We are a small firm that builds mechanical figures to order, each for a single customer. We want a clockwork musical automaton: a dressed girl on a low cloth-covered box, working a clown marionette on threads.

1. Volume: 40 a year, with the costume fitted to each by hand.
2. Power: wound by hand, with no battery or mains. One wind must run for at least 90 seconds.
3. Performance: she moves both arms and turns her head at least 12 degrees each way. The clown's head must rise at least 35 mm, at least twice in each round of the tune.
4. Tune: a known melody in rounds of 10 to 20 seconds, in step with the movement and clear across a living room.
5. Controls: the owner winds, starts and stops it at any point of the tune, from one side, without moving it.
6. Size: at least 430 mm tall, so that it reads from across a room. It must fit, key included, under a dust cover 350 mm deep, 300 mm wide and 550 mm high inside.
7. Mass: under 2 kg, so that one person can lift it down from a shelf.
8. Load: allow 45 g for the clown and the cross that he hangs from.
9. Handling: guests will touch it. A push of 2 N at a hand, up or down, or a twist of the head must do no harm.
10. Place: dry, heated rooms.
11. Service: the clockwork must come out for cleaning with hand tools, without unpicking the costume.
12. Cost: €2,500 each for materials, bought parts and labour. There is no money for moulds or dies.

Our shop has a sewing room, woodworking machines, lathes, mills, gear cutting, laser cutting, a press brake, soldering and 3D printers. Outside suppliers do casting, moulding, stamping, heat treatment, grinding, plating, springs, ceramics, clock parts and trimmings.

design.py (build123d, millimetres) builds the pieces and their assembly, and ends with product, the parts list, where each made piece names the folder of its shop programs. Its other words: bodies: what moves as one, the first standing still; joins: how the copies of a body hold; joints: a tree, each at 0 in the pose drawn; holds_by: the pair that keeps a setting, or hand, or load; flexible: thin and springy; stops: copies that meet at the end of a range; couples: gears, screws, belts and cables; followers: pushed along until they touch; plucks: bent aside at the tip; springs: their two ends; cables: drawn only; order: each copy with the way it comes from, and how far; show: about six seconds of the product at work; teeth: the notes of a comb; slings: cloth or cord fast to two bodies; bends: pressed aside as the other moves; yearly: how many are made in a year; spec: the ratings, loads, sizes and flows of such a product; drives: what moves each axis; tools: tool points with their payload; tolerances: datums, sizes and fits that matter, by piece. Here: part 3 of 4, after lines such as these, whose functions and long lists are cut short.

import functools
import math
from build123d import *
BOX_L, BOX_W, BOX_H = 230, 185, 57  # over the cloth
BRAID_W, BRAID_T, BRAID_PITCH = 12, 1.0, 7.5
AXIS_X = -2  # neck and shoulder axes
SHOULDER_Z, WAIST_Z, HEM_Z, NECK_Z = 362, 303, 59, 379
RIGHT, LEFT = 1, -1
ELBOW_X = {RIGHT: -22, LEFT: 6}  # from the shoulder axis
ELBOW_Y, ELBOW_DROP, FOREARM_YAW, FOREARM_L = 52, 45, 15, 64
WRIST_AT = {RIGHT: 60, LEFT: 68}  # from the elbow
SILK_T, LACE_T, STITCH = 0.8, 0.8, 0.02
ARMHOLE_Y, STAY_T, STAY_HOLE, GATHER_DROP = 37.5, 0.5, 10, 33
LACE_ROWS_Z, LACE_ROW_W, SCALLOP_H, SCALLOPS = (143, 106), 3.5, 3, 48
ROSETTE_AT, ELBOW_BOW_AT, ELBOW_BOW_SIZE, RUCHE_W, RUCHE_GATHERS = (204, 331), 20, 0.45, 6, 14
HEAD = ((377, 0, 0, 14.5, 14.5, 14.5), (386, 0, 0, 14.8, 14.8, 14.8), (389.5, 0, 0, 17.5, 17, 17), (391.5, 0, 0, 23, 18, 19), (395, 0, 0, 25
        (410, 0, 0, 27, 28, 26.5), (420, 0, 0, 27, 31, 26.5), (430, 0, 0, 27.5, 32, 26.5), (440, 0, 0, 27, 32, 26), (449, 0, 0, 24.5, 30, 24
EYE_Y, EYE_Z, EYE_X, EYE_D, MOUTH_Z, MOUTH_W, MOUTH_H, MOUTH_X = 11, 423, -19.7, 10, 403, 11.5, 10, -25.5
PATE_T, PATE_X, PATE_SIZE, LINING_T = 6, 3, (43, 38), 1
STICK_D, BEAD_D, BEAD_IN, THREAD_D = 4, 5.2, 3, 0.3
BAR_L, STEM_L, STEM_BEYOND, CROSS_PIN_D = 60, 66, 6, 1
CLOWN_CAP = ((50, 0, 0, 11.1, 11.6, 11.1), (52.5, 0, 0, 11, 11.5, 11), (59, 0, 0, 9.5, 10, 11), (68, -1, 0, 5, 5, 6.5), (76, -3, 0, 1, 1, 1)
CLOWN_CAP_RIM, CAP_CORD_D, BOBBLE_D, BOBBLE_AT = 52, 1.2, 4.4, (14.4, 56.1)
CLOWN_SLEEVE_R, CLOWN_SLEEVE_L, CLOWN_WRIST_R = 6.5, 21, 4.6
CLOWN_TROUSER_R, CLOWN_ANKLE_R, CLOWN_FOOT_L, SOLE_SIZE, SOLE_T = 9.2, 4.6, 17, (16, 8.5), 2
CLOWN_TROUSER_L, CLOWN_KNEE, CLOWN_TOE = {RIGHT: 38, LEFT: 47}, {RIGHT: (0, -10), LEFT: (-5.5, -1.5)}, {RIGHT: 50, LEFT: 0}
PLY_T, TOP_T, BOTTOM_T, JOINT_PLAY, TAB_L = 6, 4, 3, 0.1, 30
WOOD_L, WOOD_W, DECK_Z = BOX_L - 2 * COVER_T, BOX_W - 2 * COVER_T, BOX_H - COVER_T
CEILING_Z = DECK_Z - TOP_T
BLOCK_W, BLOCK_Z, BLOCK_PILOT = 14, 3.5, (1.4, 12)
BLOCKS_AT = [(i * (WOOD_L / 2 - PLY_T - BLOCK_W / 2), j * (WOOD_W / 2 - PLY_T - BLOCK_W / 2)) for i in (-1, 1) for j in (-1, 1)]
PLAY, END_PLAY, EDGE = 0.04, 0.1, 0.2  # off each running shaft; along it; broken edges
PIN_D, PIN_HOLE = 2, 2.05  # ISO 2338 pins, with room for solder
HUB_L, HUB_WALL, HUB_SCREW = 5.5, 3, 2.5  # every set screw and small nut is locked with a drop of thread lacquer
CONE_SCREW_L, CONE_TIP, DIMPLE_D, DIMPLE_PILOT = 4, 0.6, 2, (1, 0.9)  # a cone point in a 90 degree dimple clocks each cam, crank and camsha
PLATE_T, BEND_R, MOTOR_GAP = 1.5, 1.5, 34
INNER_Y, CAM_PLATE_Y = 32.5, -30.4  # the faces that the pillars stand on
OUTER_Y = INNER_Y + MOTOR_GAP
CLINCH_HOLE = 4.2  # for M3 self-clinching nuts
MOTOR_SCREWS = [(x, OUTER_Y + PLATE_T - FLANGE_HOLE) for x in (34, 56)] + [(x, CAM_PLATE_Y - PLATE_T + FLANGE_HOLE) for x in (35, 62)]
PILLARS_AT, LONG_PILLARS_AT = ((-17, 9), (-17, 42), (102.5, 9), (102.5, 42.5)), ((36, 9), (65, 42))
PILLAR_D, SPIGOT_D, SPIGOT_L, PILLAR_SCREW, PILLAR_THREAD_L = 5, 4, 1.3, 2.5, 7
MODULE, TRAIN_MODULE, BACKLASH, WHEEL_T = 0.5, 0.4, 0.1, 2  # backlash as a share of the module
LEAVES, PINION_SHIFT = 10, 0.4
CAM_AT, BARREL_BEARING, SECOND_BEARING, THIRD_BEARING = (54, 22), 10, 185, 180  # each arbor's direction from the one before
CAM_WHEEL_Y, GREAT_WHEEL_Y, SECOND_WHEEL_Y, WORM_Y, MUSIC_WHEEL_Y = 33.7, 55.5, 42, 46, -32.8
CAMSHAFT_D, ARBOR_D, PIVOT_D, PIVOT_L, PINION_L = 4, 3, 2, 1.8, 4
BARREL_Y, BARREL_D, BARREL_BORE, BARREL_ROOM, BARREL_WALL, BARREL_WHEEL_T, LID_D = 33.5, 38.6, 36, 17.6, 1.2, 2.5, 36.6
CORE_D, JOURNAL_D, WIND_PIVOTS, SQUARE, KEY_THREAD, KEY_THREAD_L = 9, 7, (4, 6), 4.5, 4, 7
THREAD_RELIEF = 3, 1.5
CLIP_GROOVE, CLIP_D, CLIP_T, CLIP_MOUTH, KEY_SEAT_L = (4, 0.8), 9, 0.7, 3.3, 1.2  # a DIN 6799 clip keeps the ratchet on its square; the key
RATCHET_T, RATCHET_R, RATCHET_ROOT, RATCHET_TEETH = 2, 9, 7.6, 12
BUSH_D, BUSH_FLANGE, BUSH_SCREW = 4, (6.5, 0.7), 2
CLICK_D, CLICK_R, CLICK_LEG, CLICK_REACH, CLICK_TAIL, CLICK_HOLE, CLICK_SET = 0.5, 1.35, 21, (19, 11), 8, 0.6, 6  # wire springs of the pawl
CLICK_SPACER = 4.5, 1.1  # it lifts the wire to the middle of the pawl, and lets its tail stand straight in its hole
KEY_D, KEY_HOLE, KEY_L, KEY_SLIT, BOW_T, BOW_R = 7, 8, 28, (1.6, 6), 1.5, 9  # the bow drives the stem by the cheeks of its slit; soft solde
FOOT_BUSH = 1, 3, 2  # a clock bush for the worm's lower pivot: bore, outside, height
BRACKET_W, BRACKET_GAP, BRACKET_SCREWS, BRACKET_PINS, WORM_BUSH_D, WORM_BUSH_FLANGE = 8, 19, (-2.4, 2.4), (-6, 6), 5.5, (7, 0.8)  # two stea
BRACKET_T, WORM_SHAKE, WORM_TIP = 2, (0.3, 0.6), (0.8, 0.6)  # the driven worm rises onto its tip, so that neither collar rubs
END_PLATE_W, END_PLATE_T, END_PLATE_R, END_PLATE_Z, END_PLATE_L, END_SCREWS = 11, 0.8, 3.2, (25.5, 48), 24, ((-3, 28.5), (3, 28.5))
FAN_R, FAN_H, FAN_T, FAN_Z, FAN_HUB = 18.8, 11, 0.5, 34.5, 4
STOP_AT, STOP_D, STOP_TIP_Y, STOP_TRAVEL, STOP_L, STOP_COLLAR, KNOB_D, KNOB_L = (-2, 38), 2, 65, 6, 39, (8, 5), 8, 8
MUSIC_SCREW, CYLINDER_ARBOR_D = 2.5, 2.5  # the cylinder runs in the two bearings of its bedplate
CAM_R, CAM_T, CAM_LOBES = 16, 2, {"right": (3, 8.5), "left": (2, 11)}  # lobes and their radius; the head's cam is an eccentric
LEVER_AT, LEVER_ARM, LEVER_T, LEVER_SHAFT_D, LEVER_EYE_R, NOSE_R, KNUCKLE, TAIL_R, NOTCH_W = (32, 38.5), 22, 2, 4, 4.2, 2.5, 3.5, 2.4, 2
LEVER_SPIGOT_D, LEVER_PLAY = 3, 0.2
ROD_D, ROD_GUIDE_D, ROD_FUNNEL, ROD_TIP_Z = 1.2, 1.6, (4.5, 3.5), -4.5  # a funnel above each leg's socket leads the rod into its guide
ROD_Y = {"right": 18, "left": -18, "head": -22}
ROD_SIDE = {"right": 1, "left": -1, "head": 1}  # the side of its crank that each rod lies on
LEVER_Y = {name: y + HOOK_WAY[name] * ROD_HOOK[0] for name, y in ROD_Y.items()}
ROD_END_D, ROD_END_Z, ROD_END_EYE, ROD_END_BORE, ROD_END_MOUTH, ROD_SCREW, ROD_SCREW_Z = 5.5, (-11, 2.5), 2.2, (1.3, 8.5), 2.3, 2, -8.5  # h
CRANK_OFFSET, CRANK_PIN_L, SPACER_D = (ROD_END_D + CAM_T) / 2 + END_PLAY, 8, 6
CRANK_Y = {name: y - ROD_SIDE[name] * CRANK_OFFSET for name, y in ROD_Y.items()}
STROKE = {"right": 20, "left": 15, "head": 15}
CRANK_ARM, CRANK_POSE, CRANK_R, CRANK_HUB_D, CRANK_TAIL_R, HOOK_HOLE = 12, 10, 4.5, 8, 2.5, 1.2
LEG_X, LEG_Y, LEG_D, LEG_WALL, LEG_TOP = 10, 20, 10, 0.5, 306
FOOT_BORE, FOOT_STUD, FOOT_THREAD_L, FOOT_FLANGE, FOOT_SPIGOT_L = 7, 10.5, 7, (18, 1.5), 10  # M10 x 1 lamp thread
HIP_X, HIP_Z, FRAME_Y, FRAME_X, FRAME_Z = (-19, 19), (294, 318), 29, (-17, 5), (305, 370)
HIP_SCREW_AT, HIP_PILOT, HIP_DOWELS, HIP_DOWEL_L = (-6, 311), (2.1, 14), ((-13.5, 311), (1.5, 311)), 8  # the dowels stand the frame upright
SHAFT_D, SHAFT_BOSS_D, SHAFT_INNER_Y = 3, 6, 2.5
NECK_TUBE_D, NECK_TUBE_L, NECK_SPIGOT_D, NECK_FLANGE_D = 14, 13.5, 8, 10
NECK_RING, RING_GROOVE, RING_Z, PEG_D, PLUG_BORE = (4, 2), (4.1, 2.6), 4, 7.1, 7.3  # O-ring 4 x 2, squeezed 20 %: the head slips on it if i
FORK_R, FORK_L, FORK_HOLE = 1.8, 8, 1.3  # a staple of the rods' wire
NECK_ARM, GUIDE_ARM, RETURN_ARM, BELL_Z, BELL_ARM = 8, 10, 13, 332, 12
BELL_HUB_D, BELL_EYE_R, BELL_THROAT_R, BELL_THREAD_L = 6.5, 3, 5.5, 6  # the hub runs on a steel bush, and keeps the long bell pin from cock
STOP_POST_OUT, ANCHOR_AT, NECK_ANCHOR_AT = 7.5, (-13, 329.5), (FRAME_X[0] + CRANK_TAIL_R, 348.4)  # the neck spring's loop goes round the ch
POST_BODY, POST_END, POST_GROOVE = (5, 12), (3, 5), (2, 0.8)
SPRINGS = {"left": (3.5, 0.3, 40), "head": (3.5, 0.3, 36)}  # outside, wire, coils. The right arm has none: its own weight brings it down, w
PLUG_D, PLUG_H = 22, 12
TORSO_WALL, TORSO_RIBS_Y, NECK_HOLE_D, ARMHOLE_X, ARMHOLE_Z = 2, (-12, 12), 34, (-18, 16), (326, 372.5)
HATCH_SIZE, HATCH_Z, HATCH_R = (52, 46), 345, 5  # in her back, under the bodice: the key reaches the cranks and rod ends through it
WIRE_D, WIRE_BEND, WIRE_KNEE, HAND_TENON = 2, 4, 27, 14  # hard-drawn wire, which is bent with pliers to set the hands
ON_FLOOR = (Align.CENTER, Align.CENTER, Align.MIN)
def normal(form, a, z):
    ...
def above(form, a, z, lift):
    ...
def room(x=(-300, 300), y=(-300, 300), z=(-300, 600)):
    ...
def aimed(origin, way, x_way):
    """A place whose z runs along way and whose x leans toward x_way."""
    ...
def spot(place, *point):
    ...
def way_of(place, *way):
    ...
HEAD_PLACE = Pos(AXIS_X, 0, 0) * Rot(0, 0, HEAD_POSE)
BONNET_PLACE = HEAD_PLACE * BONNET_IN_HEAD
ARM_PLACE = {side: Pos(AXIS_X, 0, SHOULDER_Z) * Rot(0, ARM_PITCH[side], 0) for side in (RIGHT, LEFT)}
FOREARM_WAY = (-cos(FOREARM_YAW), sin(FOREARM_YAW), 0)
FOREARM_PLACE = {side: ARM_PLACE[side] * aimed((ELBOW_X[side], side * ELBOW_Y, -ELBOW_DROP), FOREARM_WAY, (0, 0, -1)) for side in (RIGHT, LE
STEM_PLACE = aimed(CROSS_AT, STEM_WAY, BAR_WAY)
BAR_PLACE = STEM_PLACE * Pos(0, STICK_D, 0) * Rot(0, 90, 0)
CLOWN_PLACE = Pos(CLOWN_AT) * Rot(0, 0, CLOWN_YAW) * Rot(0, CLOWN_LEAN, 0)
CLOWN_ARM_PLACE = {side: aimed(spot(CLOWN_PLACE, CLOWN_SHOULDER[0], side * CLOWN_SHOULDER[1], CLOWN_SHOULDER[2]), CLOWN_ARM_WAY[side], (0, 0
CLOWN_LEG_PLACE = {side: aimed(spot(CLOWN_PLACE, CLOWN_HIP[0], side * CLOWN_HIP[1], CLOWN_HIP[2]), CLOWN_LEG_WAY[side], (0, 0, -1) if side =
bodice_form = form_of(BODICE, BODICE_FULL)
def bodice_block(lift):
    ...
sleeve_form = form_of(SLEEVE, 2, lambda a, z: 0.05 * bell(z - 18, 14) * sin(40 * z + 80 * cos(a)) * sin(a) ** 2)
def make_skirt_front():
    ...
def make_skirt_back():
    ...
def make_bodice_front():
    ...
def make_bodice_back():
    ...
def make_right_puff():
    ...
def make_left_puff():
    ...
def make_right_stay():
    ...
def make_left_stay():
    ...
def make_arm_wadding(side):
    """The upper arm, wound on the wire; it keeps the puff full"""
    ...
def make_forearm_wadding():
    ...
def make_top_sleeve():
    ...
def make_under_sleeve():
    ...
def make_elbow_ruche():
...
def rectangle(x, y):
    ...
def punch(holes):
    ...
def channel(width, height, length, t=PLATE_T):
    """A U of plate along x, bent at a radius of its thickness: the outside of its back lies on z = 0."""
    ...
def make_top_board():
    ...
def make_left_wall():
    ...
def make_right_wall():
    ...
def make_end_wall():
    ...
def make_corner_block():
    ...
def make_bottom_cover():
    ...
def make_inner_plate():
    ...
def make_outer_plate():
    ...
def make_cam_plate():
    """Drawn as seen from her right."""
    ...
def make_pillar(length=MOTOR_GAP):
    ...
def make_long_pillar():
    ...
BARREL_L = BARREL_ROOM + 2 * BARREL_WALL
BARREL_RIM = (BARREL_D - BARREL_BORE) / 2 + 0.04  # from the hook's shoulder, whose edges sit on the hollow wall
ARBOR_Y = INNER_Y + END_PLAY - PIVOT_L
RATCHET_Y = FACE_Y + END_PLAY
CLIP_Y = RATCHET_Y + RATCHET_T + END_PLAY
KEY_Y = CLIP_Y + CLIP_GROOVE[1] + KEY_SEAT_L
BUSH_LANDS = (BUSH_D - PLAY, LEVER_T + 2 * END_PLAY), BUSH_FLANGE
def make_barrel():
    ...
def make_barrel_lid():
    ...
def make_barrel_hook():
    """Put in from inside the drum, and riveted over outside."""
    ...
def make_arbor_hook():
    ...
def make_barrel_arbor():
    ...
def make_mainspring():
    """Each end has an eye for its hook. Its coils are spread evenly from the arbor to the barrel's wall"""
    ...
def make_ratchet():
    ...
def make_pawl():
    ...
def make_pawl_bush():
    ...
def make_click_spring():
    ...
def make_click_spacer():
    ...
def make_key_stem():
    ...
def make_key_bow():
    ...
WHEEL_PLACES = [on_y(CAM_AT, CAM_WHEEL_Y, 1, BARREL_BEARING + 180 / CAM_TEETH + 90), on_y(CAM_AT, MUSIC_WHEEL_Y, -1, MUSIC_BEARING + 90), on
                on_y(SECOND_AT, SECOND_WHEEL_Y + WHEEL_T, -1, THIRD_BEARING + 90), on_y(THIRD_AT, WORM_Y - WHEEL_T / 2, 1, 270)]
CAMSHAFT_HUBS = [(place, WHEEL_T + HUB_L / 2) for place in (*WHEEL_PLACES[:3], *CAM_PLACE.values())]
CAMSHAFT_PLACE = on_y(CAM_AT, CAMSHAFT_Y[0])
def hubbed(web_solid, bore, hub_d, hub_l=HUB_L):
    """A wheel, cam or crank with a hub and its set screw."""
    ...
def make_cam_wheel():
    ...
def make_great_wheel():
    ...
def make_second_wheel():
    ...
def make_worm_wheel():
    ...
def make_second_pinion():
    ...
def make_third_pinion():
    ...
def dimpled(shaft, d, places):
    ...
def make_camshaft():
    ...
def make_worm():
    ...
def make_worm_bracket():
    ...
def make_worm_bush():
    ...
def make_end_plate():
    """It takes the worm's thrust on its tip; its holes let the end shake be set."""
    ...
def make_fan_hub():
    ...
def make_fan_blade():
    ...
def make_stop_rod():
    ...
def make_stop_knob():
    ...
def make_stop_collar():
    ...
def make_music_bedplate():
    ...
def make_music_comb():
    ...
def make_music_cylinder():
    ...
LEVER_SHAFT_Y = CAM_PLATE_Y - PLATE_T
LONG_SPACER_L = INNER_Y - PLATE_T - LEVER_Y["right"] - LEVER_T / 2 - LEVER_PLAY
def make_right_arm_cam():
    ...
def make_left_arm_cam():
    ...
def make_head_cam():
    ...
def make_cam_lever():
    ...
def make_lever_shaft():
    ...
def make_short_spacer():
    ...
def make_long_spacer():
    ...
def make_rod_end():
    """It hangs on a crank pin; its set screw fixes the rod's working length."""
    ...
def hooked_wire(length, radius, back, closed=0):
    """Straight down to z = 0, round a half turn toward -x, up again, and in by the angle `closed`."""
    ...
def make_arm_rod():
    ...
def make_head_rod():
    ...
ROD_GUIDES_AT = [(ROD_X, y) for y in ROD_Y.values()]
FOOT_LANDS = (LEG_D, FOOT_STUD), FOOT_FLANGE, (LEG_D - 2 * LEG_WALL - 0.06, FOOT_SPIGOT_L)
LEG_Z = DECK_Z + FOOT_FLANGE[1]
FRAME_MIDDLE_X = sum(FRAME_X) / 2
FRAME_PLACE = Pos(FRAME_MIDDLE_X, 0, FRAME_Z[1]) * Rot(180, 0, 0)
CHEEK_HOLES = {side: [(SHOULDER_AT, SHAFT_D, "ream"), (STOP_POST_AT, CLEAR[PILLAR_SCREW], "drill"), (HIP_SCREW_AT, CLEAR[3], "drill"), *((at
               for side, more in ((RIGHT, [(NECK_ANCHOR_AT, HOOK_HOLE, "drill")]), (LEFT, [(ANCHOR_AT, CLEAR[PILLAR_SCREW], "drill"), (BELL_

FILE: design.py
POST_GROOVE_Z = FRAME_Y - CRANK_Y["right"] - POST_GROOVE[1] / 2
NECK_TUBE_LANDS = (NECK_TUBE_D, NECK_TUBE_L), (NECK_SPIGOT_D - 0.1, PLATE_T + END_PLAY)
NECK_TUBE_Z = FRAME_Z[1] - PLATE_T - NECK_TUBE_L
SPINDLE_LANDS = (SHAFT_D - PLAY, FRAME_Z[1] + END_PLAY - NECK_CRANK_Z), (NECK_FLANGE_D, HEAD[0][0] - FRAME_Z[1] - END_PLAY), (PEG_D, PLUG_H - 1)
RING_GROOVE_Z = HEAD[0][0] + RING_Z - NECK_CRANK_Z
SHOULDER_LANDS = (SHAFT_D - PLAY, FRAME_Y + PLATE_T + END_PLAY - SHAFT_INNER_Y), (SHAFT_BOSS_D, ELBOW_Y + 3 - FRAME_Y - PLATE_T - END_PLAY)
CRANK_HUB_L = FRAME_Y - END_PLAY - CRANK_Y["right"] - CAM_T / 2
CRANK_HOLES = [((CRANK_ARM, 0), PIN_HOLE, "drill"), ((-CRANK_ARM, 0), HOOK_HOLE, "drill")]
NECK_CRANK_HOLES = [((FORK_R, -NECK_ARM), FORK_HOLE, "drill"), ((-FORK_R, -NECK_ARM), FORK_HOLE, "drill"), ((-RETURN_ARM, 0), HOOK_HOLE, "drill"), ((-GUIDE_ARM, 0), PIN_HOLE, "drill")]
BELL_HOLES = [((CRANK_ARM, 0), PIN_HOLE, "drill"), ((0, -BELL_ARM), PIN_HOLE, "drill")]
BELL_BUSH_LANDS = (BUSH_D - PLAY, CAM_T + HUB_L + 2 * END_PLAY), BUSH_FLANGE
BELL_SPACER_L = FRAME_Y + CRANK_Y["head"] - CAM_T / 2 - END_PLAY
HIP_SIDE_HOLES = [(*size, (x, side * FRAME_Y, z - HIP_Z[0]), (0, -side, 0)) for (x, z), size in ((HIP_SCREW_AT, HIP_PILOT), *((at, (PIN_D, HIP_DOWEL_L - 1)) for at in HIP_DOWELS)) for side in (RIGHT, LEFT)]
CRANK_HUBS = {**{name: (place, CAM_T + CRANK_HUB_L / 2) for name, place in CRANK_PLACE.items()}, "head": (NECK_CRANK_PLACE, CAM_T + HUB_L / 2)}
WIRE_PLACE = {side: ARM_PLACE[side] * Pos(0, side * ELBOW_Y, 0) for side in (RIGHT, LEFT)}
WIRE_WAY = {side: way_of(place, ELBOW_X[side], 0, -WIRE_KNEE).normalized() for side, place in WIRE_PLACE.items()}
SHAFT_PLACE = {**{name: aimed((AXIS_X, 0, SHOULDER_Z), (0, side, 0), WIRE_WAY[side]) for name, side in (("right", RIGHT), ("left", LEFT))}, "head": NECK_CRANK_PLACE}
SHAFT_SEATS = {name: seats(place, [CRANK_HUBS[name]]) for name, place in SHAFT_PLACE.items()}


def make_leg_foot():
    return turned(FOOT_LANDS, FOOT_BORE, -FOOT_STUD)


def make_leg_tube():
    with BuildPart() as tube:
        with BuildSketch():
            Circle(LEG_D / 2)
            Circle(LEG_D / 2 - LEG_WALL, mode=Mode.SUBTRACT)
        extrude(amount=LEG_TOP - LEG_Z)
    return tube.part


def make_hip_block():
    height = HIP_Z[1] - HIP_Z[0]
    with BuildPart() as hip:
        add(room(HIP_X, (-FRAME_Y, FRAME_Y), (0, height)))
        add([drilled(LEG_D + 0.1, LEG_TOP - HIP_Z[0], (*at, 0), (0, 0, 1)) for at in LEGS_AT], mode=Mode.SUBTRACT)
        with Locations(*[(*at, height) for at in ROD_GUIDES_AT]):
            Hole(ROD_GUIDE_D / 2)
        add([drilled(ROD_FUNNEL[0], LEG_TOP - HIP_Z[0] + ROD_FUNNEL[1], (*at, 0), (0, 0, 1)) for at in ROD_GUIDES_AT], mode=Mode.SUBTRACT)
        add([drilled(*hole) for hole in HIP_SIDE_HOLES], mode=Mode.SUBTRACT)
    return hip.part


def frame_top_cuts():
    """The neck tube's seat, and the slot that limits the head's turn."""
    with BuildSketch() as cuts:
        with Locations((AXIS_X - FRAME_MIDDLE_X, 0)):
            Circle(NECK_SPIGOT_D / 2)
        with BuildLine(mode=Mode.PRIVATE) as arc:
            CenterArc((AXIS_X - FRAME_MIDDLE_X, 0), GUIDE_ARM, 180 - STROKE["head"], 2 * STROKE["head"])
        SlotArc(arc.edge(), PIN_D + 0.5)
    return cuts.sketch


def make_shoulder_frame():
    cuts = frame_top_cuts()
    with BuildPart() as frame:
        add(channel(2 * FRAME_Y, FRAME_Z[1] - FRAME_Z[0], FRAME_X[1] - FRAME_X[0]))
        extrude(cuts, amount=PLATE_T, both=True, mode=Mode.SUBTRACT)
        for side, holes in CHEEK_HOLES.items():
            add([radial_hole(d, FRAME_Z[1] - z, 2 * FRAME_Y, -90 * side).moved(Pos(x - FRAME_MIDDLE_X, 0, 0)) for (x, z), d, _ in holes], mode=Mode.SUBTRACT)
    return frame.part


def make_neck_tube():
    with BuildPart() as tube:
        add(turned(NECK_TUBE_LANDS, SHAFT_D))
        with Locations(Location((0, 0, SHOULDER_Z - NECK_TUBE_Z), (90, 0, 0))):  # inner bearings of both shoulders
            Cylinder((SHAFT_D + 0.03) / 2, 2 * NECK_TUBE_D, mode=Mode.SUBTRACT)
    return tube.part


def grooved(piece, d, width, z):
    with BuildPart() as part:
        add(piece)
        with BuildSketch(Plane.XZ):
            add(rectangle((d / 2, 2 * d), (z, z + width)))
        revolve(axis=Axis.Z, mode=Mode.SUBTRACT)
    return part.part


def make_post():
    """A crank's tail stops on its end, or a spring hooks in its groove."""
    with BuildPart() as post:
        add(grooved(turned((POST_BODY, POST_END)), *POST_GROOVE, POST_GROOVE_Z))
        add(drilled(PILLAR_SCREW, PILLAR_THREAD_L, (0, 0, 0), (0, 0, 1)), mode=Mode.SUBTRACT)
    return post.part


def make_neck_spindle():
    return dimpled(grooved(turned(SPINDLE_LANDS), *RING_GROOVE, RING_GROOVE_Z), SHAFT_D - PLAY, SHAFT_SEATS["head"])


def make_neck_plug():
    with BuildPart() as plug:
        add(turned(((PLUG_D, PLUG_H),), PLUG_BORE))
        Cone(PLUG_BORE / 2 + 0.5, PLUG_BORE / 2, 0.5, align=ON_FLOOR, mode=Mode.SUBTRACT)  # lead-in for the O-ring
    return plug.part


def make_shoulder_shaft(name):
    with BuildPart() as shaft:
        add(dimpled(turned(SHOULDER_LANDS, start=SHAFT_INNER_Y), SHAFT_D - PLAY, SHAFT_SEATS[name]))
        with Locations(Location((0, 0, ELBOW_Y), (0, 90, 0))):
            Cylinder(WIRE_D / 2 + 0.05, 2 * SHAFT_BOSS_D, mode=Mode.SUBTRACT)
    return shaft.part


def make_right_shoulder_shaft():
    return make_shoulder_shaft("right")


def make_left_shoulder_shaft():
    return make_shoulder_shaft("left")


def shoulder_crank_outline():
    with BuildSketch() as outline:
        add(web((0, 0), CRANK_R, (CRANK_ARM, 0), CRANK_HUB_D / 2))
        add(web((0, 0), CRANK_R, (-CRANK_ARM, 0), CRANK_TAIL_R))
    return outline.face()


def neck_crank_outline():
    with BuildSketch() as outline:
        Polygon(*[at for at, _, _ in NECK_CRANK_HOLES[2::-1]], (FORK_R, FORK_R), (-FORK_R, FORK_R), align=None)
        offset(amount=CRANK_TAIL_R)
    return outline.face()


def make_crank(outline, holes, hub_l):
    blank = hubbed(Solid.extrude(outline, (0, 0, CAM_T)), SHAFT_D, CRANK_HUB_D, hub_l)
    with BuildPart() as crank:
        add(blank)
        extrude(Sketch(punch([hole[:2] for hole in holes])), amount=CAM_T, mode=Mode.SUBTRACT)
    return crank.part


def make_shoulder_crank():
    return make_crank(shoulder_crank_outline(), CRANK_HOLES, CRANK_HUB_L)


def make_neck_crank():
    return make_crank(neck_crank_outline(), NECK_CRANK_HOLES, HUB_L)


def make_neck_fork():
    return hooked_wire(FORK_L, FORK_R, FORK_L)


def bell_crank_outline():
    with BuildSketch() as outline:
        for at, _, _ in BELL_HOLES:
            add(web((0, 0), LEVER_EYE_R, at, BELL_EYE_R))
        fillet(outline.vertices().sort_by_distance((LEVER_EYE_R, -LEVER_EYE_R, 0))[0], BELL_THROAT_R)
    return outline.face()


def make_bell_crank():
    outline = bell_crank_outline()
    with BuildPart() as crank:
        extrude(outline, amount=CAM_T)
        Cylinder(BELL_HUB_D / 2, CAM_T + HUB_L, align=ON_FLOOR)
        Cylinder(BUSH_D / 2, CAM_T + HUB_L, align=ON_FLOOR, mode=Mode.SUBTRACT)
        extrude(Sketch(punch([hole[:2] for hole in BELL_HOLES])), amount=CAM_T, mode=Mode.SUBTRACT)
    return crank.part


def make_bell_bush():
    with BuildPart() as bush:
        add(turned(BELL_BUSH_LANDS))
        add(drilled(BUSH_SCREW, BELL_THREAD_L, (0, 0, 0), (0, 0, 1)), mode=Mode.SUBTRACT)
    return bush.part


def make_bell_spacer():
    return turned(((SPACER_D, BELL_SPACER_L),), BUSH_SCREW + 0.1)


def make_coil(name):
    d, wire, _ = SPRINGS[name]
    with BuildPart() as coil:
        Cylinder(d / 2, SPRING_L[name], align=ON_FLOOR)
        Cylinder(d / 2 - wire, SPRING_L[name], align=ON_FLOOR, mode=Mode.SUBTRACT)
    return coil.part


def make_arm_spring():
    return make_coil("left")


def make_neck_spring():
    return make_coil("head")


def arm_path(side):
    knee, elbow = Vector(ELBOW_X[side], 0, -WIRE_KNEE), Vector(ELBOW_X[side], 0, -ELBOW_DROP)
    return [knee.normalized() * -4, knee, elbow, elbow + Vector(FOREARM_WAY) * WRIST_AT[side]]


def make_right_arm_wire():
    return bent_wire(arm_path(RIGHT), WIRE_D, WIRE_BEND)


def make_left_arm_wire():
    return bent_wire(arm_path(LEFT), WIRE_D, WIRE_BEND)


def make_torso(front):
    side = (-100, AXIS_X) if front else (AXIS_X, 100)
    with BuildPart() as ribs:
        add([room((-100, HIP_X[0]) if front else (HIP_X[1], 100), (y - 2, y + 2), (HIP_Z[0] + 2, HIP_Z[1] - 2)) for y in TORSO_RIBS_Y])
        add(bodice_block(-TORSO_WALL / 2), mode=Mode.INTERSECT)
    with BuildPart() as torso:
        add(bodice_block(-STITCH))
        add(room(side, z=(HIP_Z[0], NECK_Z)), mode=Mode.INTERSECT)
        add([room(ARMHOLE_X, y, ARMHOLE_Z) for y in ((-100, -FRAME_Y), (FRAME_Y, 100))], mode=Mode.SUBTRACT)
        add(bodice_block(-TORSO_WALL), mode=Mode.SUBTRACT)
        with Locations((AXIS_X, 0, FRAME_Z[1])):
            Cylinder(NECK_HOLE_D / 2, 20, align=ON_FLOOR, mode=Mode.SUBTRACT)
        if not front:
            with BuildSketch(Plane.YZ):
                with Locations((0, HATCH_Z)):
                    RectangleRounded(*HATCH_SIZE, HATCH_R)
            extrude(amount=50, mode=Mode.SUBTRACT)
        add(ribs.part)
    return torso.part


def make_torso_front():
    return make_torso(True)


def make_torso_back():
    return make_torso(False)


# ---------------------------------------------------------------- Standard parts
def make_pan_screw(d, length):
    head, high = {2: (4, 1.6), 2.5: (5, 2.1), 2.9: (5.5, 2.4), 3: (5.6, 2.4)}[d]
    with BuildPart() as screw:
        Cylinder(head / 2, high, align=ON_FLOOR)
        fillet(screw.edges().sort_by(Axis.Z)[-1], high / 2)
        with Locations((0, 0, -length)):
            Cylinder(d / 2, length, align=ON_FLOOR)
        with Locations((0, 0, high), Location((0, 0, high), (0, 0, 90))):
            Box(d, d / 5, high, mode=Mode.SUBTRACT)
    return screw.part


def make_set_screw(d, length):
    with BuildPart() as screw:
        add(turned(((d, length),), start=-length))
        with BuildSketch():
            RegularPolygon(d / 4, 6, major_radius=False)
        extrude(amount=-d / 2, mode=Mode.SUBTRACT)
    return screw.part


def make_cone_screw():
    with BuildPart() as screw:
        add(make_set_screw(HUB_SCREW, CONE_SCREW_L))
        with BuildSketch(Plane.XZ):
            Polygon((CONE_TIP / 2, -CONE_SCREW_L), (CONE_TIP / 2 + HUB_SCREW, -CONE_SCREW_L), (CONE_TIP / 2 + HUB_SCREW, HUB_SCREW - CONE_SCREW_L), align=None)
        revolve(axis=Axis.Z, mode=Mode.SUBTRACT)
    return screw.part


def make_e_clip():
    with BuildPart() as clip:
        with BuildSketch():
            Circle(CLIP_D / 2)
            Circle(CLIP_GROOVE[0] / 2, mode=Mode.SUBTRACT)
            add(rectangle((0, CLIP_D), (-CLIP_MOUTH / 2, CLIP_MOUTH / 2)), mode=Mode.SUBTRACT)
        extrude(amount=CLIP_T)
    return clip.part


def make_wood_screw(d, length):
    with BuildPart() as screw:
        with BuildSketch(Plane.XZ):
            Polygon((0, 0), (0, -length), (d / 2, 1.2 * d - length), (d / 2, -d / 2), (d, 0), align=None)
        revolve(axis=Axis.Z)
        Box(3 * d, d / 4, d / 2, mode=Mode.SUBTRACT)
    return screw.part


def make_washer(bore, d, thick):
    with BuildPart() as washer:
        Cylinder(d / 2, thick, align=ON_FLOOR)
        Cylinder(bore / 2, thick, align=ON_FLOOR, mode=Mode.SUBTRACT)
    return washer.part


def make_nut(d, flats, thick):
    with BuildPart() as nut:
        with BuildSketch():
            RegularPolygon(flats / 2, 6, major_radius=False)
            Circle(d / 2, mode=Mode.SUBTRACT)
        extrude(amount=thick)
    return nut.part


def make_clinch_nut():
    return turned(((CLINCH_HOLE, 0.9), (6.3, 1.5)), 3, -0.9)


def make_o_ring(bore, cord_d):
    with BuildPart() as ring:
        Torus((bore + cord_d) / 2, cord_d / 2)
    return ring.part


def make_pin(length, d=PIN_D):
    return turned(((d, length),))


# ---------------------------------------------------------------- Assembly
SIDES = (RIGHT, LEFT)
ARMS = {"right": RIGHT, "left": LEFT}
COLLAR_PLACE = on_y(STOP_AT, WOOD_W / 2 - PLY_T - STOP_COLLAR[1], 1, 270)
CRANK_PIN_PLACES = [on_y(at, ROD_Y[name] + ROD_SIDE[name] * (ROD_END_D / 2 - CRANK_PIN_L), ROD_SIDE[name]) for name, at in ROD_TOP.items()]
CONE_TOP = CONE_SCREW_L - (DIMPLE_D - CONE_TIP + PLAY) / 2  # above the bore
SCREW_PLACES = {name: [place * Pos(top, 0, z) * Rot(0, 90, 0) for place, z, top in screws] for name, screws in (
    ("Hub screw", [(*hub, CAMSHAFT_D / 2 + CONE_TOP) for hub in CAMSHAFT_HUBS]), ("Crank screw", [(*hub, SHAFT_D / 2 + CONE_TOP) for hub in CRANK_HUBS.values()]),
    ("Set screw", [*((place, WHEEL_T + HUB_L / 2, (ARBOR_D - PLAY) / 2 + HUB_WALL) for place in WHEEL_PLACES[3:]), (COLLAR_PLACE, STOP_COLLAR[1] / 2, STOP_COLLAR[0] / 2)]))}
POSTS_AT = (STOP_POST_AT, RIGHT), (STOP_POST_AT, LEFT), (ANCHOR_AT, LEFT)
BUSH_L = BUSH_LANDS[0][1] + BUSH_FLANGE[1]
BARREL_PLACE, ARBOR_PLACE = on_y(BARREL_AT, BARREL_Y, 1, BARREL_BEARING + 180), on_y(BARREL_AT, ARBOR_Y, 1, 0)
KEY_PLACE = on_y(BARREL_AT, KEY_Y)
CLICK_PLACES = [on_y(at, FACE_Y + CLICK_SPACER[1], 1, turn) for at, turn in zip(CLICKS_AT, CLICK_TURNS)]
ROSETTE_PLACES = [aimed(above(bodice_form, lapel_angle(side, ROSETTE_AT[0]), ROSETTE_AT[1], SILK_T + STITCH), normal(bodice_form, lapel_angle(side, ROSETTE_AT[0]), ROSETTE_AT[1]), (0, 0, 1)) for side in SIDES]
ELBOW_BOW_PLACES = [FOREARM_PLACE[side] * aimed(above(sleeve_form, 180, ELBOW_BOW_AT, SILK_T + STITCH), (-1, 0, 0), (0, 1, 0)) for side in SIDES]
STAY_PLACE = {side: ARM_PLACE[side] * on_y((0, 0), side * (ARMHOLE_Y + STAY_T / 2) + STAY_T / 2, -1) for side in SIDES}
CLOWN_WRIST_PLACES = [CLOWN_ARM_PLACE[side] * Pos(0, 0, CLOWN_SLEEVE_L) for side in SIDES]
CLOWN_ANKLE_PLACES = [CLOWN_LEG_PLACE[side] * Pos(0, 0, CLOWN_TROUSER_L[side]) * Rot(0, 0, CLOWN_TOE[side]) for side in SIDES]


if __name__ == "__main__":
    end_wall, block, pillar, long_pillar, foot, leg = make_end_wall(), make_corner_block(), make_pillar(), make_long_pillar(), make_leg_foot(), make_leg_tube()
    cam_wheel, lever, spacer, crank_pin, rod_end, arm_rod, pivot_screw, click = make_cam_wheel(), make_cam_lever(), make_short_spacer(), make_pin(CRANK_PIN_L), make_rod_end(), make_arm_rod(), make_pan_screw(BUSH_SCREW, 6), make_click_spring()
    crank, eye, bow, elbow_bow, rosette = make_shoulder_crank(), make_eye(), make_bow(), make_bow(ELBOW_BOW_SIZE), make_rosette()
    clown_sleeve, clown_hand, clown_cuff, clown_foot, clown_sole = make_clown_sleeve(), make_clown_hand(), make_clown_cuff(), make_clown_foot(), make_clown_sole()
    top_sleeve, under_sleeve, forearm_wadding, ruche = make_top_sleeve(), make_under_sleeve(), make_forearm_wadding(), make_elbow_ruche()
    clown_wadding, ankle_band, bobble = make_clown_wadding(clown_sleeve_block, CLOWN_SLEEVE_L), make_clown_ankle_band(), make_clown_bobble()
    pillar_screw, top_screw, music_screw, small_screw, hip_screw = make_pan_screw(2.5, 5), make_pan_screw(3, 8), make_pan_screw(MUSIC_SCREW, 8), make_pan_screw(2, 4), make_pan_screw(2.9, 13)
    set_screw, cone_screw, rod_screw, bottom_screw, post, blade = make_set_screw(HUB_SCREW, HUB_WALL), make_cone_screw(), make_set_screw(ROD_SCREW, 2), make_wood_screw(2, 12), make_post(), make_fan_blade()
    motor_washer, music_washer, leg_washer = make_washer(3.2, 7, 0.5), make_washer(2.7, 6, 0.5), make_washer(10.5, 20, 2)
    leg_nut, small_nut, clinch_nut = make_nut(LEG_D, 14, 3), make_nut(2, 4, 1.6), make_clinch_nut()
    click_spacer, steady_pin, hip_dowel = make_click_spacer(), make_pin(4), make_pin(HIP_DOWEL_L)
    assembly = Compound(children=[
        Pos(0, 0, CEILING_Z) * make_top_board(),  # Top board-1
        on_y((0, 0), PLY_T - WOOD_W / 2, -1) * make_left_wall(),  # Left wall-1
        on_y((0, 0), WOOD_W / 2, -1) * make_right_wall(),  # Right wall-1
        *[Location(Plane.YZ.offset(x)) * end_wall for x in (-WOOD_L / 2, WOOD_L / 2 - PLY_T)],  # End wall
        *[Pos(*at, BLOCK_Z) * block for at in BLOCKS_AT],  # Corner block
        Pos(0, 0, BLOCK_Z) * Rot(180, 0, 0) * make_bottom_cover(),  # Bottom cover-1
        *[Pos(*at, BLOCK_Z - BOTTOM_T) * Rot(180, 0, 0) * bottom_screw for at in BLOCKS_AT],  # Bottom screw
        Pos(0, 0, BOX_H) * make_top_cloth(),  # Top cloth-1
        Pos() * make_side_cloth(),  # Side cloth-1
        Pos(0, 0, BOX_H - BRAID_W) * make_braid(),  # Braid-1
        on_y((0, 0), INNER_Y, -1) * make_inner_plate(),  # Inner plate-1
        on_y((0, 0), FACE_Y, -1) * make_outer_plate(),  # Outer plate-1
        on_y((0, 0), CAM_PLATE_Y - PLATE_T, 1, 180) * make_cam_plate(),  # Cam plate-1
        *[on_y(at, INNER_Y) * pillar for at in PILLARS_AT],  # Pillar
        *[on_y(at, CAM_PLATE_Y) * long_pillar for at in LONG_PILLARS_AT],  # Long pillar
        *[on_y(at, y, way) * pillar_screw for places, y, way in ((PILLARS_AT, INNER_Y - PLATE_T, -1), (LONG_PILLARS_AT, INNER_Y, 1), (PILLARS_AT, FACE_Y, 1), (LONG_PILLARS_AT, CAM_PLATE_Y - PLATE_T, -1)) for at in places],  # Pillar screw
        *[Pos(*at, CEILING_Z - PLATE_T) * Rot(180, 0, 0) * clinch_nut for at in MOTOR_SCREWS],  # Clinch nut
        *[Pos(*at, DECK_Z) * motor_washer for at in MOTOR_SCREWS],  # Motor washer
        *[Pos(*at, DECK_Z) * music_washer for at in MUSIC_SCREWS],  # Music washer
        *[Pos(*at, DECK_Z + 0.5) * top_screw for at in MOTOR_SCREWS],  # Motor screw
        *[Pos(*at, DECK_Z + 0.5) * music_screw for at in MUSIC_SCREWS],  # Music screw
        BARREL_PLACE * make_barrel(),  # Barrel-1
        on_y(BARREL_AT, BARREL_Y + BARREL_L - BARREL_WALL) * make_barrel_lid(),  # Barrel lid-1
        ARBOR_PLACE * make_barrel_arbor(),  # Barrel arbor-1
        on_y(BARREL_AT, HOOK_Y, 1, 90) * make_mainspring(),  # Mainspring-1
        ARBOR_PLACE * Pos(CORE_D / 2, 0, HOOK_Y - ARBOR_Y) * Rot(0, 90, 0) * make_arbor_hook(),  # Arbor hook-1
        BARREL_PLACE * Pos(BARREL_D / 2 - BARREL_RIM, 0, HOOK_Y - BARREL_Y) * Rot(0, -90, 0) * make_barrel_hook(),  # Barrel hook-1
        on_y(BARREL_AT, RATCHET_Y + RATCHET_T, -1) * make_ratchet(),  # Ratchet-1
        on_y(BARREL_AT, CLIP_Y + (CLIP_GROOVE[1] - CLIP_T) / 2, 1, 270) * make_e_clip(),  # Ratchet clip-1
        on_y(PAWL_AT, RATCHET_Y + RATCHET_T, -1) * make_pawl(),  # Pawl-1
        on_y(PAWL_AT, FACE_Y) * make_pawl_bush(),  # Pawl bush-1
        *[place * pivot_screw for place in (on_y(PAWL_AT, FACE_Y + BUSH_L), on_y(BELL_AT, -FRAME_Y - PLATE_T, -1), *(place * Pos(0, 0, CLICK_D) for place in CLICK_PLACES))],  # Pivot screw
        *[place * click for place in CLICK_PLACES],  # Click spring
        *[on_y(at, FACE_Y) * click_spacer for at in CLICKS_AT],  # Click spacer
        *[place * small_screw for place in [*(on_y(at, INNER_Y - PLATE_T, -1) for at in BRACKET_SCREWS_AT), *(on_y(at, FACE_Y) for at in END_SCREWS_AT)]],  # Small screw
        *[on_y(at, INNER_Y + BRACKET_T, -1) * steady_pin for at in BRACKET_PINS_AT],  # Steady pin
        *[place * small_nut for place in [*(on_y(at, OUTER_Y, -1) for at in (*CLICKS_AT, PAWL_AT)), *(on_y(at, OUTER_Y - END_PLATE_T, -1, 90) for at in END_SCREWS_AT)]],  # Small nut
        KEY_PLACE * make_key_stem(),  # Key stem-1
        KEY_PLACE * Pos(0, BOW_T / 2, KEY_L) * Rot(90, 0, 0) * make_key_bow(),  # Key bow-1
        CAMSHAFT_PLACE * make_camshaft(),  # Camshaft-1
        on_y(CAM_AT, CAM_PLATE_Y - PLATE_T, -1) * make_washer(4.3, 9, 0.8),  # Thrust washer-1
        *[place * cam_wheel for place in WHEEL_PLACES[:2]],  # Cam wheel
        WHEEL_PLACES[2] * make_great_wheel(),  # Great wheel-1
        WHEEL_PLACES[3] * make_second_wheel(),  # Second wheel-1
        WHEEL_PLACES[4] * make_worm_wheel(),  # Worm wheel-1
        on_y(SECOND_AT, ARBOR_Y, 1, SECOND_BEARING + 180 / LEAVES) * make_second_pinion(),  # Second pinion-1
        on_y(THIRD_AT, ARBOR_Y, 1, THIRD_BEARING + 180 / LEAVES) * make_third_pinion(),  # Third pinion-1
        Pos(point_y(WORM_AT, WORM_Y)) * make_worm(),  # Worm-1
        on_y(WORM_AT, INNER_Y, 1, 180) * make_worm_bracket(),  # Worm bracket-1

        Pos(WORM_AT[0], WORM_Y, WORM_AT[1] + BRACKET_GAP / 2) * make_worm_bush(),  # Worm bush-1
        Pos(WORM_AT[0], WORM_Y, WORM_AT[1] - BRACKET_GAP / 2 - BRACKET_T) * make_washer(*FOOT_BUSH),  # Foot bush-1
        Pos(WORM_AT[0], WORM_Y, FAN_Z) * make_fan_hub(),  # Fan hub-1
        *[Pos(WORM_AT[0], WORM_Y, FAN_Z) * Rot(0, 0, turn) * on_y((0, 0), -FAN_HUB / 2, -1) * blade for turn in (0, 180)],  # Fan blade
        on_y((WORM_AT[0], 0), OUTER_Y, -1) * make_end_plate(),  # End plate-1
        on_y(STOP_AT, STOP_TIP_Y) * make_stop_rod(),  # Stop rod-1
        on_y(STOP_AT, BOX_W / 2 + STOP_TRAVEL) * make_stop_knob(),  # Stop knob-1
        COLLAR_PLACE * make_stop_collar(),  # Stop collar-1
        MUSIC_PLACE * make_music_bedplate(),  # Music bedplate-1
        MUSIC_PLACE * make_music_comb(),  # Music comb-1
        on_y(MUSIC_AT, MUSIC_WHEEL_Y, -1) * make_music_cylinder(),  # Music cylinder-1
        CAM_PLACE["right"] * make_right_arm_cam(),  # Right arm cam-1
        CAM_PLACE["left"] * make_left_arm_cam(),  # Left arm cam-1
        CAM_PLACE["head"] * make_head_cam(),  # Head cam-1
        *[place * cone_screw for place in SCREW_PLACES["Hub screw"]],  # Hub screw
        *[place * cone_screw for place in SCREW_PLACES["Crank screw"]],  # Crank screw
        *[place * set_screw for place in SCREW_PLACES["Set screw"]],  # Set screw
        *[place * lever for place in LEVER_PLACE.values()],  # Cam lever
        on_y(LEVER_AT, LEVER_SHAFT_Y) * make_lever_shaft(),  # Lever shaft-1
        *[on_y(LEVER_AT, y) * spacer for y in (LEVER_Y["head"] + (LEVER_T + LEVER_PLAY) / 2, CAM_PLATE_Y + LEVER_PLAY)],  # Short spacer
        on_y(LEVER_AT, INNER_Y - PLATE_T - LONG_SPACER_L) * make_long_spacer(),  # Long spacer-1
        *[place * crank_pin for place in CRANK_PIN_PLACES],  # Crank pin
        *[place * rod_end for place in ROD_END_PLACE.values()],  # Rod end
        *[place * Pos(ROD_D / 2 + 2, 0, ROD_SCREW_Z) * Rot(0, 90, 0) * rod_screw for place in ROD_END_PLACE.values()],  # Rod screw
        *[ROD_PLACE[name] * arm_rod for name in ARMS],  # Arm rod
        ROD_PLACE["head"] * make_head_rod(),  # Head rod-1
        *[Pos(*at, DECK_Z) * foot for at in LEGS_AT],  # Leg foot
        *[Pos(*at, LEG_Z) * leg for at in LEGS_AT],  # Leg tube
        *[Pos(*at, CEILING_Z - 2) * leg_washer for at in LEGS_AT],  # Leg washer
        *[Pos(*at, CEILING_Z - 5) * leg_nut for at in LEGS_AT],  # Leg nut
        Pos(0, 0, HIP_Z[0]) * make_hip_block(),  # Hip block-1
        FRAME_PLACE * make_shoulder_frame(),  # Shoulder frame-1
        *[on_y(HIP_SCREW_AT, side * (FRAME_Y + PLATE_T), side) * hip_screw for side in SIDES],  # Hip screw
        *[on_y(at, side * (FRAME_Y + PLATE_T), -side) * hip_dowel for side in SIDES for at in HIP_DOWELS],  # Hip dowel
        *[on_y(at, side * FRAME_Y, -side) * post for at, side in POSTS_AT],  # Post
        *[on_y(at, side * (FRAME_Y + PLATE_T), side) * pillar_screw for at, side in POSTS_AT],  # Post screw
        Pos(AXIS_X, 0, NECK_TUBE_Z) * make_neck_tube(),  # Neck tube-1
        NECK_CRANK_PLACE * make_neck_spindle(),  # Neck spindle-1
        NECK_CRANK_PLACE * Pos(0, 0, RING_GROOVE_Z + RING_GROOVE[1] / 2) * make_o_ring(*NECK_RING),  # Neck ring-1
        NECK_CRANK_PLACE * make_neck_crank(),  # Neck crank-1
        NECK_CRANK_PLACE * Pos(FORK_R, -NECK_ARM, CAM_T) * Rot(180, 0, 0) * make_neck_fork(),  # Neck fork-1
        NECK_CRANK_PLACE * Pos(-GUIDE_ARM, 0, 0) * make_pin(24),  # Guide pin-1
        BELL_PLACE * make_bell_crank(),  # Bell crank-1
        BELL_PLACE * Pos(0, -BELL_ARM, 0) * make_pin(22),  # Bell pin-1
        on_y(BELL_AT, -FRAME_Y) * make_bell_spacer(),  # Bell spacer-1
        on_y(BELL_AT, BELL_SPACER_L - FRAME_Y) * make_bell_bush(),  # Bell bush-1
        SHAFT_PLACE["right"] * make_right_shoulder_shaft(),  # Right shoulder shaft-1
        SHAFT_PLACE["left"] * make_left_shoulder_shaft(),  # Left shoulder shaft-1
        *[place * crank for place in CRANK_PLACE.values()],  # Shoulder crank
        SPRING_PLACE["left"] * make_arm_spring(),  # Arm spring-1
        SPRING_PLACE["head"] * make_neck_spring(),  # Neck spring-1
        WIRE_PLACE[RIGHT] * make_right_arm_wire(),  # Right arm wire-1
        WIRE_PLACE[LEFT] * make_left_arm_wire(),  # Left arm wire-1
        Pos() * make_torso_front(),  # Torso front-1
        Pos() * make_torso_back(),  # Torso back-1
        Pos() * make_petticoat(),  # Petticoat-1
        Pos() * make_skirt_front(),  # Skirt front-1
        Pos() * make_skirt_back(),  # Skirt back-1
        Pos() * make_bodice_front(),  # Bodice front-1
        Pos() * make_bodice_back(),  # Bodice back-1
        ARM_PLACE[RIGHT] * make_right_puff(),  # Right puff-1
        ARM_PLACE[LEFT] * make_left_puff(),  # Left puff-1
        STAY_PLACE[RIGHT] * make_right_stay(),  # Right stay-1
        STAY_PLACE[LEFT] * make_left_stay(),  # Left stay-1
        ARM_PLACE[RIGHT] * make_arm_wadding(RIGHT),  # Right arm wadding-1
        ARM_PLACE[LEFT] * make_arm_wadding(LEFT),  # Left arm wadding-1
        *[FOREARM_PLACE[side] * forearm_wadding for side in SIDES],  # Forearm wadding
        *[FOREARM_PLACE[side] * top_sleeve for side in SIDES],  # Top sleeve
        *[FOREARM_PLACE[side] * under_sleeve for side in SIDES],  # Under sleeve
        *[FOREARM_PLACE[side] * ruche for side in SIDES],  # Elbow ruche
        *[place * elbow_bow for place in ELBOW_BOW_PLACES],  # Elbow bow
        FOREARM_PLACE[RIGHT] * make_right_hand(),  # Right hand-1
        FOREARM_PLACE[LEFT] * make_left_hand(),  # Left hand-1
        Pos() * make_lace_row(LACE_ROWS_Z[0]),  # Upper lace row-1
        Pos() * make_lace_row(LACE_ROWS_Z[1]),  # Lower lace row-1
        Pos() * make_hem_band(),  # Hem band-1
        Pos() * make_waist_cord(),  # Waist cord-1
        *[bow_place(side) * bow for side in SIDES],  # Skirt bow
        Pos() * make_bow_tail(RIGHT, 0),  # Right outer tail-1
        Pos() * make_bow_tail(RIGHT, 1),  # Right inner tail-1
        Pos() * make_bow_tail(LEFT, 0),  # Left inner tail-1
        Pos() * make_bow_tail(LEFT, 1),  # Left outer tail-1
        Pos() * make_lapel(RIGHT),  # Right lapel-1
        Pos() * make_lapel(LEFT),  # Left lapel-1
        Pos() * make_piping(RIGHT),  # Right piping-1
        Pos() * make_piping(LEFT),  # Left piping-1
        Pos() * make_shoulder_roll(RIGHT),  # Right shoulder lace-1
        Pos() * make_shoulder_roll(LEFT),  # Left shoulder lace-1
        *[place * rosette for place in ROSETTE_PLACES],  # Rosette
        Pos(AXIS_X, 0, NECK_Z + 1) * make_collar(),  # Collar-1
        HEAD_PLACE * Pos(0, 0, HEAD[0][0]) * make_neck_plug(),  # Neck plug-1
        HEAD_PLACE * make_head(),  # Head-1
        *[HEAD_PLACE * Pos(EYE_X, side * EYE_Y, EYE_Z) * eye for side in SIDES],  # Eye
        HEAD_PLACE * Location(Plane.YZ.offset(MOUTH_X)) * Pos(0, MOUTH_Z) * make_mouth_lining(),  # Mouth lining-1
        HEAD_PLACE * Pos(PATE_X, 0, HEAD[-1][0]) * make_pate(),  # Pate-1
        HEAD_PLACE * make_wig(),  # Wig-1
        BONNET_PLACE * make_bonnet_crown(),  # Bonnet crown-1
        BONNET_PLACE * make_frill("inner"),  # Inner frill-1
        BONNET_PLACE * make_frill("brim"),  # Brim frill-1
        BONNET_PLACE * make_frill("crown"),  # Crown frill-1
        BONNET_PLACE * make_bonnet_cord(),  # Bonnet cord-1
        STEM_PLACE * make_cross_stem(),  # Cross stem-1
        BAR_PLACE * make_cross_bar(),  # Cross bar-1
        STEM_PLACE * Pos(0, -STICK_D / 2, 0) * Rot(-90, 0, 0) * make_pin(2 * STICK_D, CROSS_PIN_D),  # Cross pin-1
        CLOWN_PLACE * make_clown_body(),  # Clown body-1
        CLOWN_PLACE * make_clown_suit_front(),  # Clown suit front-1
        CLOWN_PLACE * make_clown_suit_back(),  # Clown suit back-1
        CLOWN_PLACE * make_clown_head(),  # Clown head-1
        CLOWN_PLACE * make_clown_cap(),  # Clown cap-1
        CLOWN_PLACE * make_clown_cap_band(),  # Clown cap band-1
        CLOWN_PLACE * make_clown_cap_cord(),  # Clown cap cord-1
        *[CLOWN_PLACE * Pos(0, side * BOBBLE_AT[0], BOBBLE_AT[1]) * bobble for side in SIDES],  # Clown bobble
        CLOWN_PLACE * make_clown_ruff("upper"),  # Clown upper ruff-1
        CLOWN_PLACE * make_clown_ruff("lower"),  # Clown lower ruff-1
        CLOWN_PLACE * make_clown_sash(),  # Clown sash-1
        *[CLOWN_ARM_PLACE[side] * Rot(0, 0, turn) * clown_sleeve for turn in (0, 180) for side in SIDES],  # Clown sleeve
        *[CLOWN_ARM_PLACE[side] * clown_wadding for side in SIDES],  # Clown arm wadding
        *[place * clown_hand for place in CLOWN_WRIST_PLACES],  # Clown hand
        *[place * clown_cuff for place in CLOWN_WRIST_PLACES],  # Clown cuff
        CLOWN_LEG_PLACE[RIGHT] * make_clown_trouser(RIGHT, True),  # Clown right trouser front-1
        CLOWN_LEG_PLACE[RIGHT] * make_clown_trouser(RIGHT, False),  # Clown right trouser back-1
        CLOWN_LEG_PLACE[LEFT] * make_clown_trouser(LEFT, True),  # Clown left trouser front-1
        CLOWN_LEG_PLACE[LEFT] * make_clown_trouser(LEFT, False),  # Clown left trouser back-1
        CLOWN_LEG_PLACE[RIGHT] * make_clown_wadding(functools.partial(clown_trouser_block, RIGHT), CLOWN_TROUSER_L[RIGHT]),  # Clown right leg wadding-1
        CLOWN_LEG_PLACE[LEFT] * make_clown_wadding(functools.partial(clown_trouser_block, LEFT), CLOWN_TROUSER_L[LEFT]),  # Clown left leg wadding-1
        *[place * ankle_band for place in CLOWN_ANKLE_PLACES],  # Clown ankle band
        *[place * clown_foot for place in CLOWN_ANKLE_PLACES],  # Clown foot
        *[place * Pos(-4, 0, CLOWN_FOOT_L) * clown_sole for place in CLOWN_ANKLE_PLACES],  # Clown sole
    ])


# ---------------------------------------------------------------- Product
UP, DOWN, FRONT, BACK, HER_RIGHT, HER_LEFT = (0, 0, 1), (0, 0, -1), (-1, 0, 0), (1, 0, 0), (0, 1, 0), (0, -1, 0)
SILK, CLOWN_BLUE, CREAM, ECRU, BISQUE = "#456a8c fabric", "#2f4a68 fabric", "#e6d9bd fabric", "#d2ab7c fabric", "#e3d8cc paint"
MUSIC_UNIT = "18-note music unit without motor: bedplate, comb, and pinned cylinder with a 40-tooth wheel"


def one(*names):
    return [f"{name}-1" for name in names]


def each(name, *numbers):
    return [f"{name}-{k}" for k in numbers]


def made(material, finish, *names, **more):
    return {name: {"folder": name.lower().replace(" ", "_"), "material": material, "finish": finish, **more} for name in names}


def trim(what, finish, *names):
    """Haberdashery, sold by the metre or by the piece."""
    return {name: {"bought": what, "material": "fabric", "finish": finish} for name in names}


def thread(male, d, pitch, start, end):
    return {"male": male, "d": d, "pitch": pitch, "from": start, "to": end}


def joined(how, piece, *others):
    return [[other, piece, how] for other in others]


def hinge(name, moves, at, axis, on="frame", **more):
    return {"name": name, "type": "hinge", "on": on, "moves": moves, "at": at, "axis": axis, **more}


def put(copies, way=None, travel=30, **more):
    return {"put": [copies] if isinstance(copies, str) else copies, **({"from": way, "travel": travel} if way else {}), **more}


def group(name, *parts):
    return {"group": name, "steps": list(parts)}


def screw_in(name, k):
    return put(f"{name}-{k}", way_of(SCREW_PLACES[name][k - 1], *UP), 6)


def tacked(*copies):
    return [put(copy, in_place="tied") for copy in copies]


# The threads, knotted and glued at both ends: (body and point where each starts, body and point where it ends)
CLOWN_HAND_AT = [spot(place, -8.5, 0, 21) for place in CLOWN_WRIST_PLACES]
THREADS = {
    "right hand": ("right arm", spot(BAR_PLACE, 0, 0, 6.5 - BAR_L / 2) - Vector(0, 0, STICK_D / 2), "clown right arm", CLOWN_HAND_AT[0] + Vector(0, 0, 4)),
    "knee": ("right arm", spot(BAR_PLACE, 0, 0, BAR_L / 2 - 7) - Vector(0, 0, STICK_D / 2), "clown right leg", spot(CLOWN_LEG_PLACE[RIGHT], -CLOWN_TROUSER_R, CLOWN_KNEE[RIGHT][1], CLOWN_TROUSER_L[RIGHT] / 2)),
    "head": ("right arm", spot(BAR_PLACE, 0, 0, BAR_L / 2 - 6.2) - Vector(0, 0, STICK_D / 2), "clown", spot(CLOWN_PLACE, *CLOWN_CAP[-1][1:3], CLOWN_CAP[-1][0] + SILK_T + CAP_CORD_D)),
    "left hand": ("left arm", spot(FOREARM_PLACE[LEFT], 4.8, 0, WRIST_AT[LEFT] + 20), "clown left arm", CLOWN_HAND_AT[1] + Vector(0, 0, 4)),
    "left foot": ("left arm", spot(FOREARM_PLACE[LEFT], 4.8, 2, WRIST_AT[LEFT] + 23), "clown left leg", spot(CLOWN_ANKLE_PLACES[1], -9.2, 0, CLOWN_FOOT_L - 2.5))}
CLOWN_LIMBS = {"right arm": (CLOWN_ARM_PLACE[RIGHT], "Clown sleeve-1", [-30, 30]), "left arm": (CLOWN_ARM_PLACE[LEFT], "Clown sleeve-2", [-10, 50]),
               "right leg": (CLOWN_LEG_PLACE[RIGHT], "Clown right trouser back-1", [-10, 50]), "left leg": (CLOWN_LEG_PLACE[LEFT], "Clown left trouser back-1", [-42, 18])}
ON_EACH_ARM = "Shoulder crank", "Crank pin", "Crank screw", "Forearm wadding", "Top sleeve", "Under sleeve", "Elbow ruche", "Elbow bow"
OVERRUN, LIFTED = 0.5, {"barrel": 30}  # degrees past the stroke; where the clown is at his highest
LINKS = {"right": (1, "Arm rod-1", "Right arm cam-1", "Shoulder crank-1", "right shoulder"), "left": (2, "Arm rod-2", "Left arm cam-1", "Shoulder crank-2", "left shoulder"),
         "head": (3, "Head rod-1", "Head cam-1", "Bell crank-1", "bell crank")}  # each rod's number and copy, its cam, and the crank and joint that it pulls
PULLS = {name: [pull - PULLED[name] for pull in (-END_PLAY, lift + END_PLAY)] for name, lift in LIFT.items()}

product = {
    "name": "Musical automaton: girl with a clown marionette",
    "yearly": 40,
    "pieces": {
        **made("plywood", "birch", "Top board", "Bottom cover"),
        **made("spruce", "spruce", "Left wall", "Right wall", "End wall", "Corner block"),
        **made("beech", "beech", "Hip block", "Neck plug"),
        **made("beech", "#9a7650 varnish", "Cross stem", "Cross bar"),
        **made("brass C260", "brass", "Inner plate", "Outer plate", "Cam plate", "Worm bracket", "Key bow", "Shoulder frame", "Leg tube"),
        **made("phosphor bronze", "bronze", "Fan blade"),
        **made("brass C360", "brass", "Pillar", "Long pillar", "Barrel", "Barrel lid", "Pawl bush", "Cam wheel", "Great wheel", "Second wheel", "Worm wheel", "Worm bush", "Fan hub", "Stop knob", "Stop collar",
               "Right arm cam", "Left arm cam", "Head cam", "Short spacer", "Long spacer", "Click spacer", "Rod end", "Neck tube", "Neck crank", "Shoulder crank", "Bell crank", "Bell spacer"),
        **made("brass C360", "brass", "Leg foot", threads=[thread(True, LEG_D, 1, (0, 0, -FOOT_STUD), (0, 0, FOOT_THREAD_L - FOOT_STUD))]),
        **made("brass C360", "brass", "Key stem", threads=[thread(False, KEY_THREAD, 0.7, (0, 0, 0), (0, 0, KEY_THREAD_L + 1.5))]),
        **made("alloy steel 42CrMo4", "steel", "Barrel arbor", threads=[thread(True, KEY_THREAD, 0.7, (0, 0, KEY_Y - ARBOR_Y + THREAD_RELIEF[1]), (0, 0, KEY_Y - ARBOR_Y + KEY_THREAD_L))]),
        **made("steel C45", "steel", "Second pinion", "Third pinion", "Worm", "Ratchet", "Pawl", "Cam lever", "Stop rod"),
        **made("alloy steel 42CrMo4", "steel", "Right shoulder shaft", "Left shoulder shaft", "Neck spindle", "Arbor hook"),
        **made("mild steel S235", "steel", "Barrel hook", set=True),
        **made("free-cutting steel 11SMnPb30", "steel", "Camshaft", "Lever shaft", "Post", "Bell bush"),
        **made("stainless steel 304", "steel", "Arm rod", "Head rod", set=True),
        **made("stainless steel 304", "steel", "Neck fork", "Right arm wire", "Left arm wire"),
        **made("spring steel", "steel", "Click spring", flexible=True),
        **made("spring steel", "steel", "Arm spring", "Neck spring", "End plate"),
        **made("PA12", "#d8d2c4 plastic", "Torso front", "Torso back", "Clown body"),
        **made("cork", "cork", "Pate"),
        **made("felt", "#a8432f felt", "Mouth lining"),
        **made("leather", "#1a1a1a leather", "Clown sole"),
        **made("fabric", "#c9b99b fabric", "Top cloth", "Side cloth"),
        **made("fabric", "#efeae0 fabric", "Petticoat"),
        **made("fabric", SILK, "Skirt front", "Skirt back", "Bodice front", "Bodice back", "Right puff", "Left puff", "Right stay", "Left stay", "Top sleeve", "Under sleeve"),
        **made("fabric", "#b08f8a fabric", "Bonnet crown"),
        **made("fabric", CLOWN_BLUE, "Clown suit front", "Clown suit back", "Clown sleeve", "Clown right trouser front", "Clown right trouser back", "Clown left trouser front", "Clown left trouser back", "Clown cap"),
        **trim("woven braid, 12 wide", "#dcc9a2 fabric", "Braid"),
        **trim("scalloped lace edging, 6 wide", CREAM, "Upper lace row", "Lower lace row", "Clown cuff", "Clown cap band"),
        **trim("corded braid, 6 wide", "#8f8a7e fabric", "Hem band"),
        **trim("silk cord, 1.6 thick", CREAM, "Waist cord"),
        **trim("piping cord, 2.5 thick", "#a39c90 fabric", "Right piping", "Left piping"),
        **trim("three-strand cord, 4.5 thick", "#8e8d92 fabric", "Bonnet cord"),
        **trim("lace ribbon bow, 45 wide", CREAM, "Skirt bow"),
        **trim("ribbon bow, 20 wide", CLOWN_BLUE, "Elbow bow"),
        **trim("lace ribbon, 9 wide", CREAM, "Right outer tail", "Right inner tail", "Left inner tail", "Left outer tail"),
        **trim("ribbon, 5 wide", "#4c5070 fabric", "Clown sash", "Clown ankle band"),
        **trim("shirred ribbon, 6 wide", CLOWN_BLUE, "Elbow ruche"),
        **trim("silk cord, 1.2 thick", CREAM, "Clown cap cord"),
        **trim("wool bobble, 4.4 across", CREAM, "Clown bobble"),
        **{name: {"bought": "cotton wadding", "material": "fabric", "finish": "#efeae0 fabric", "grams": grams} for name, grams in (
            ("Right arm wadding", 1.7), ("Left arm wadding", 1.7), ("Forearm wadding", 0.5), ("Clown arm wadding", 0.2), ("Clown right leg wadding", 0.7), ("Clown left leg wadding", 0.9))},
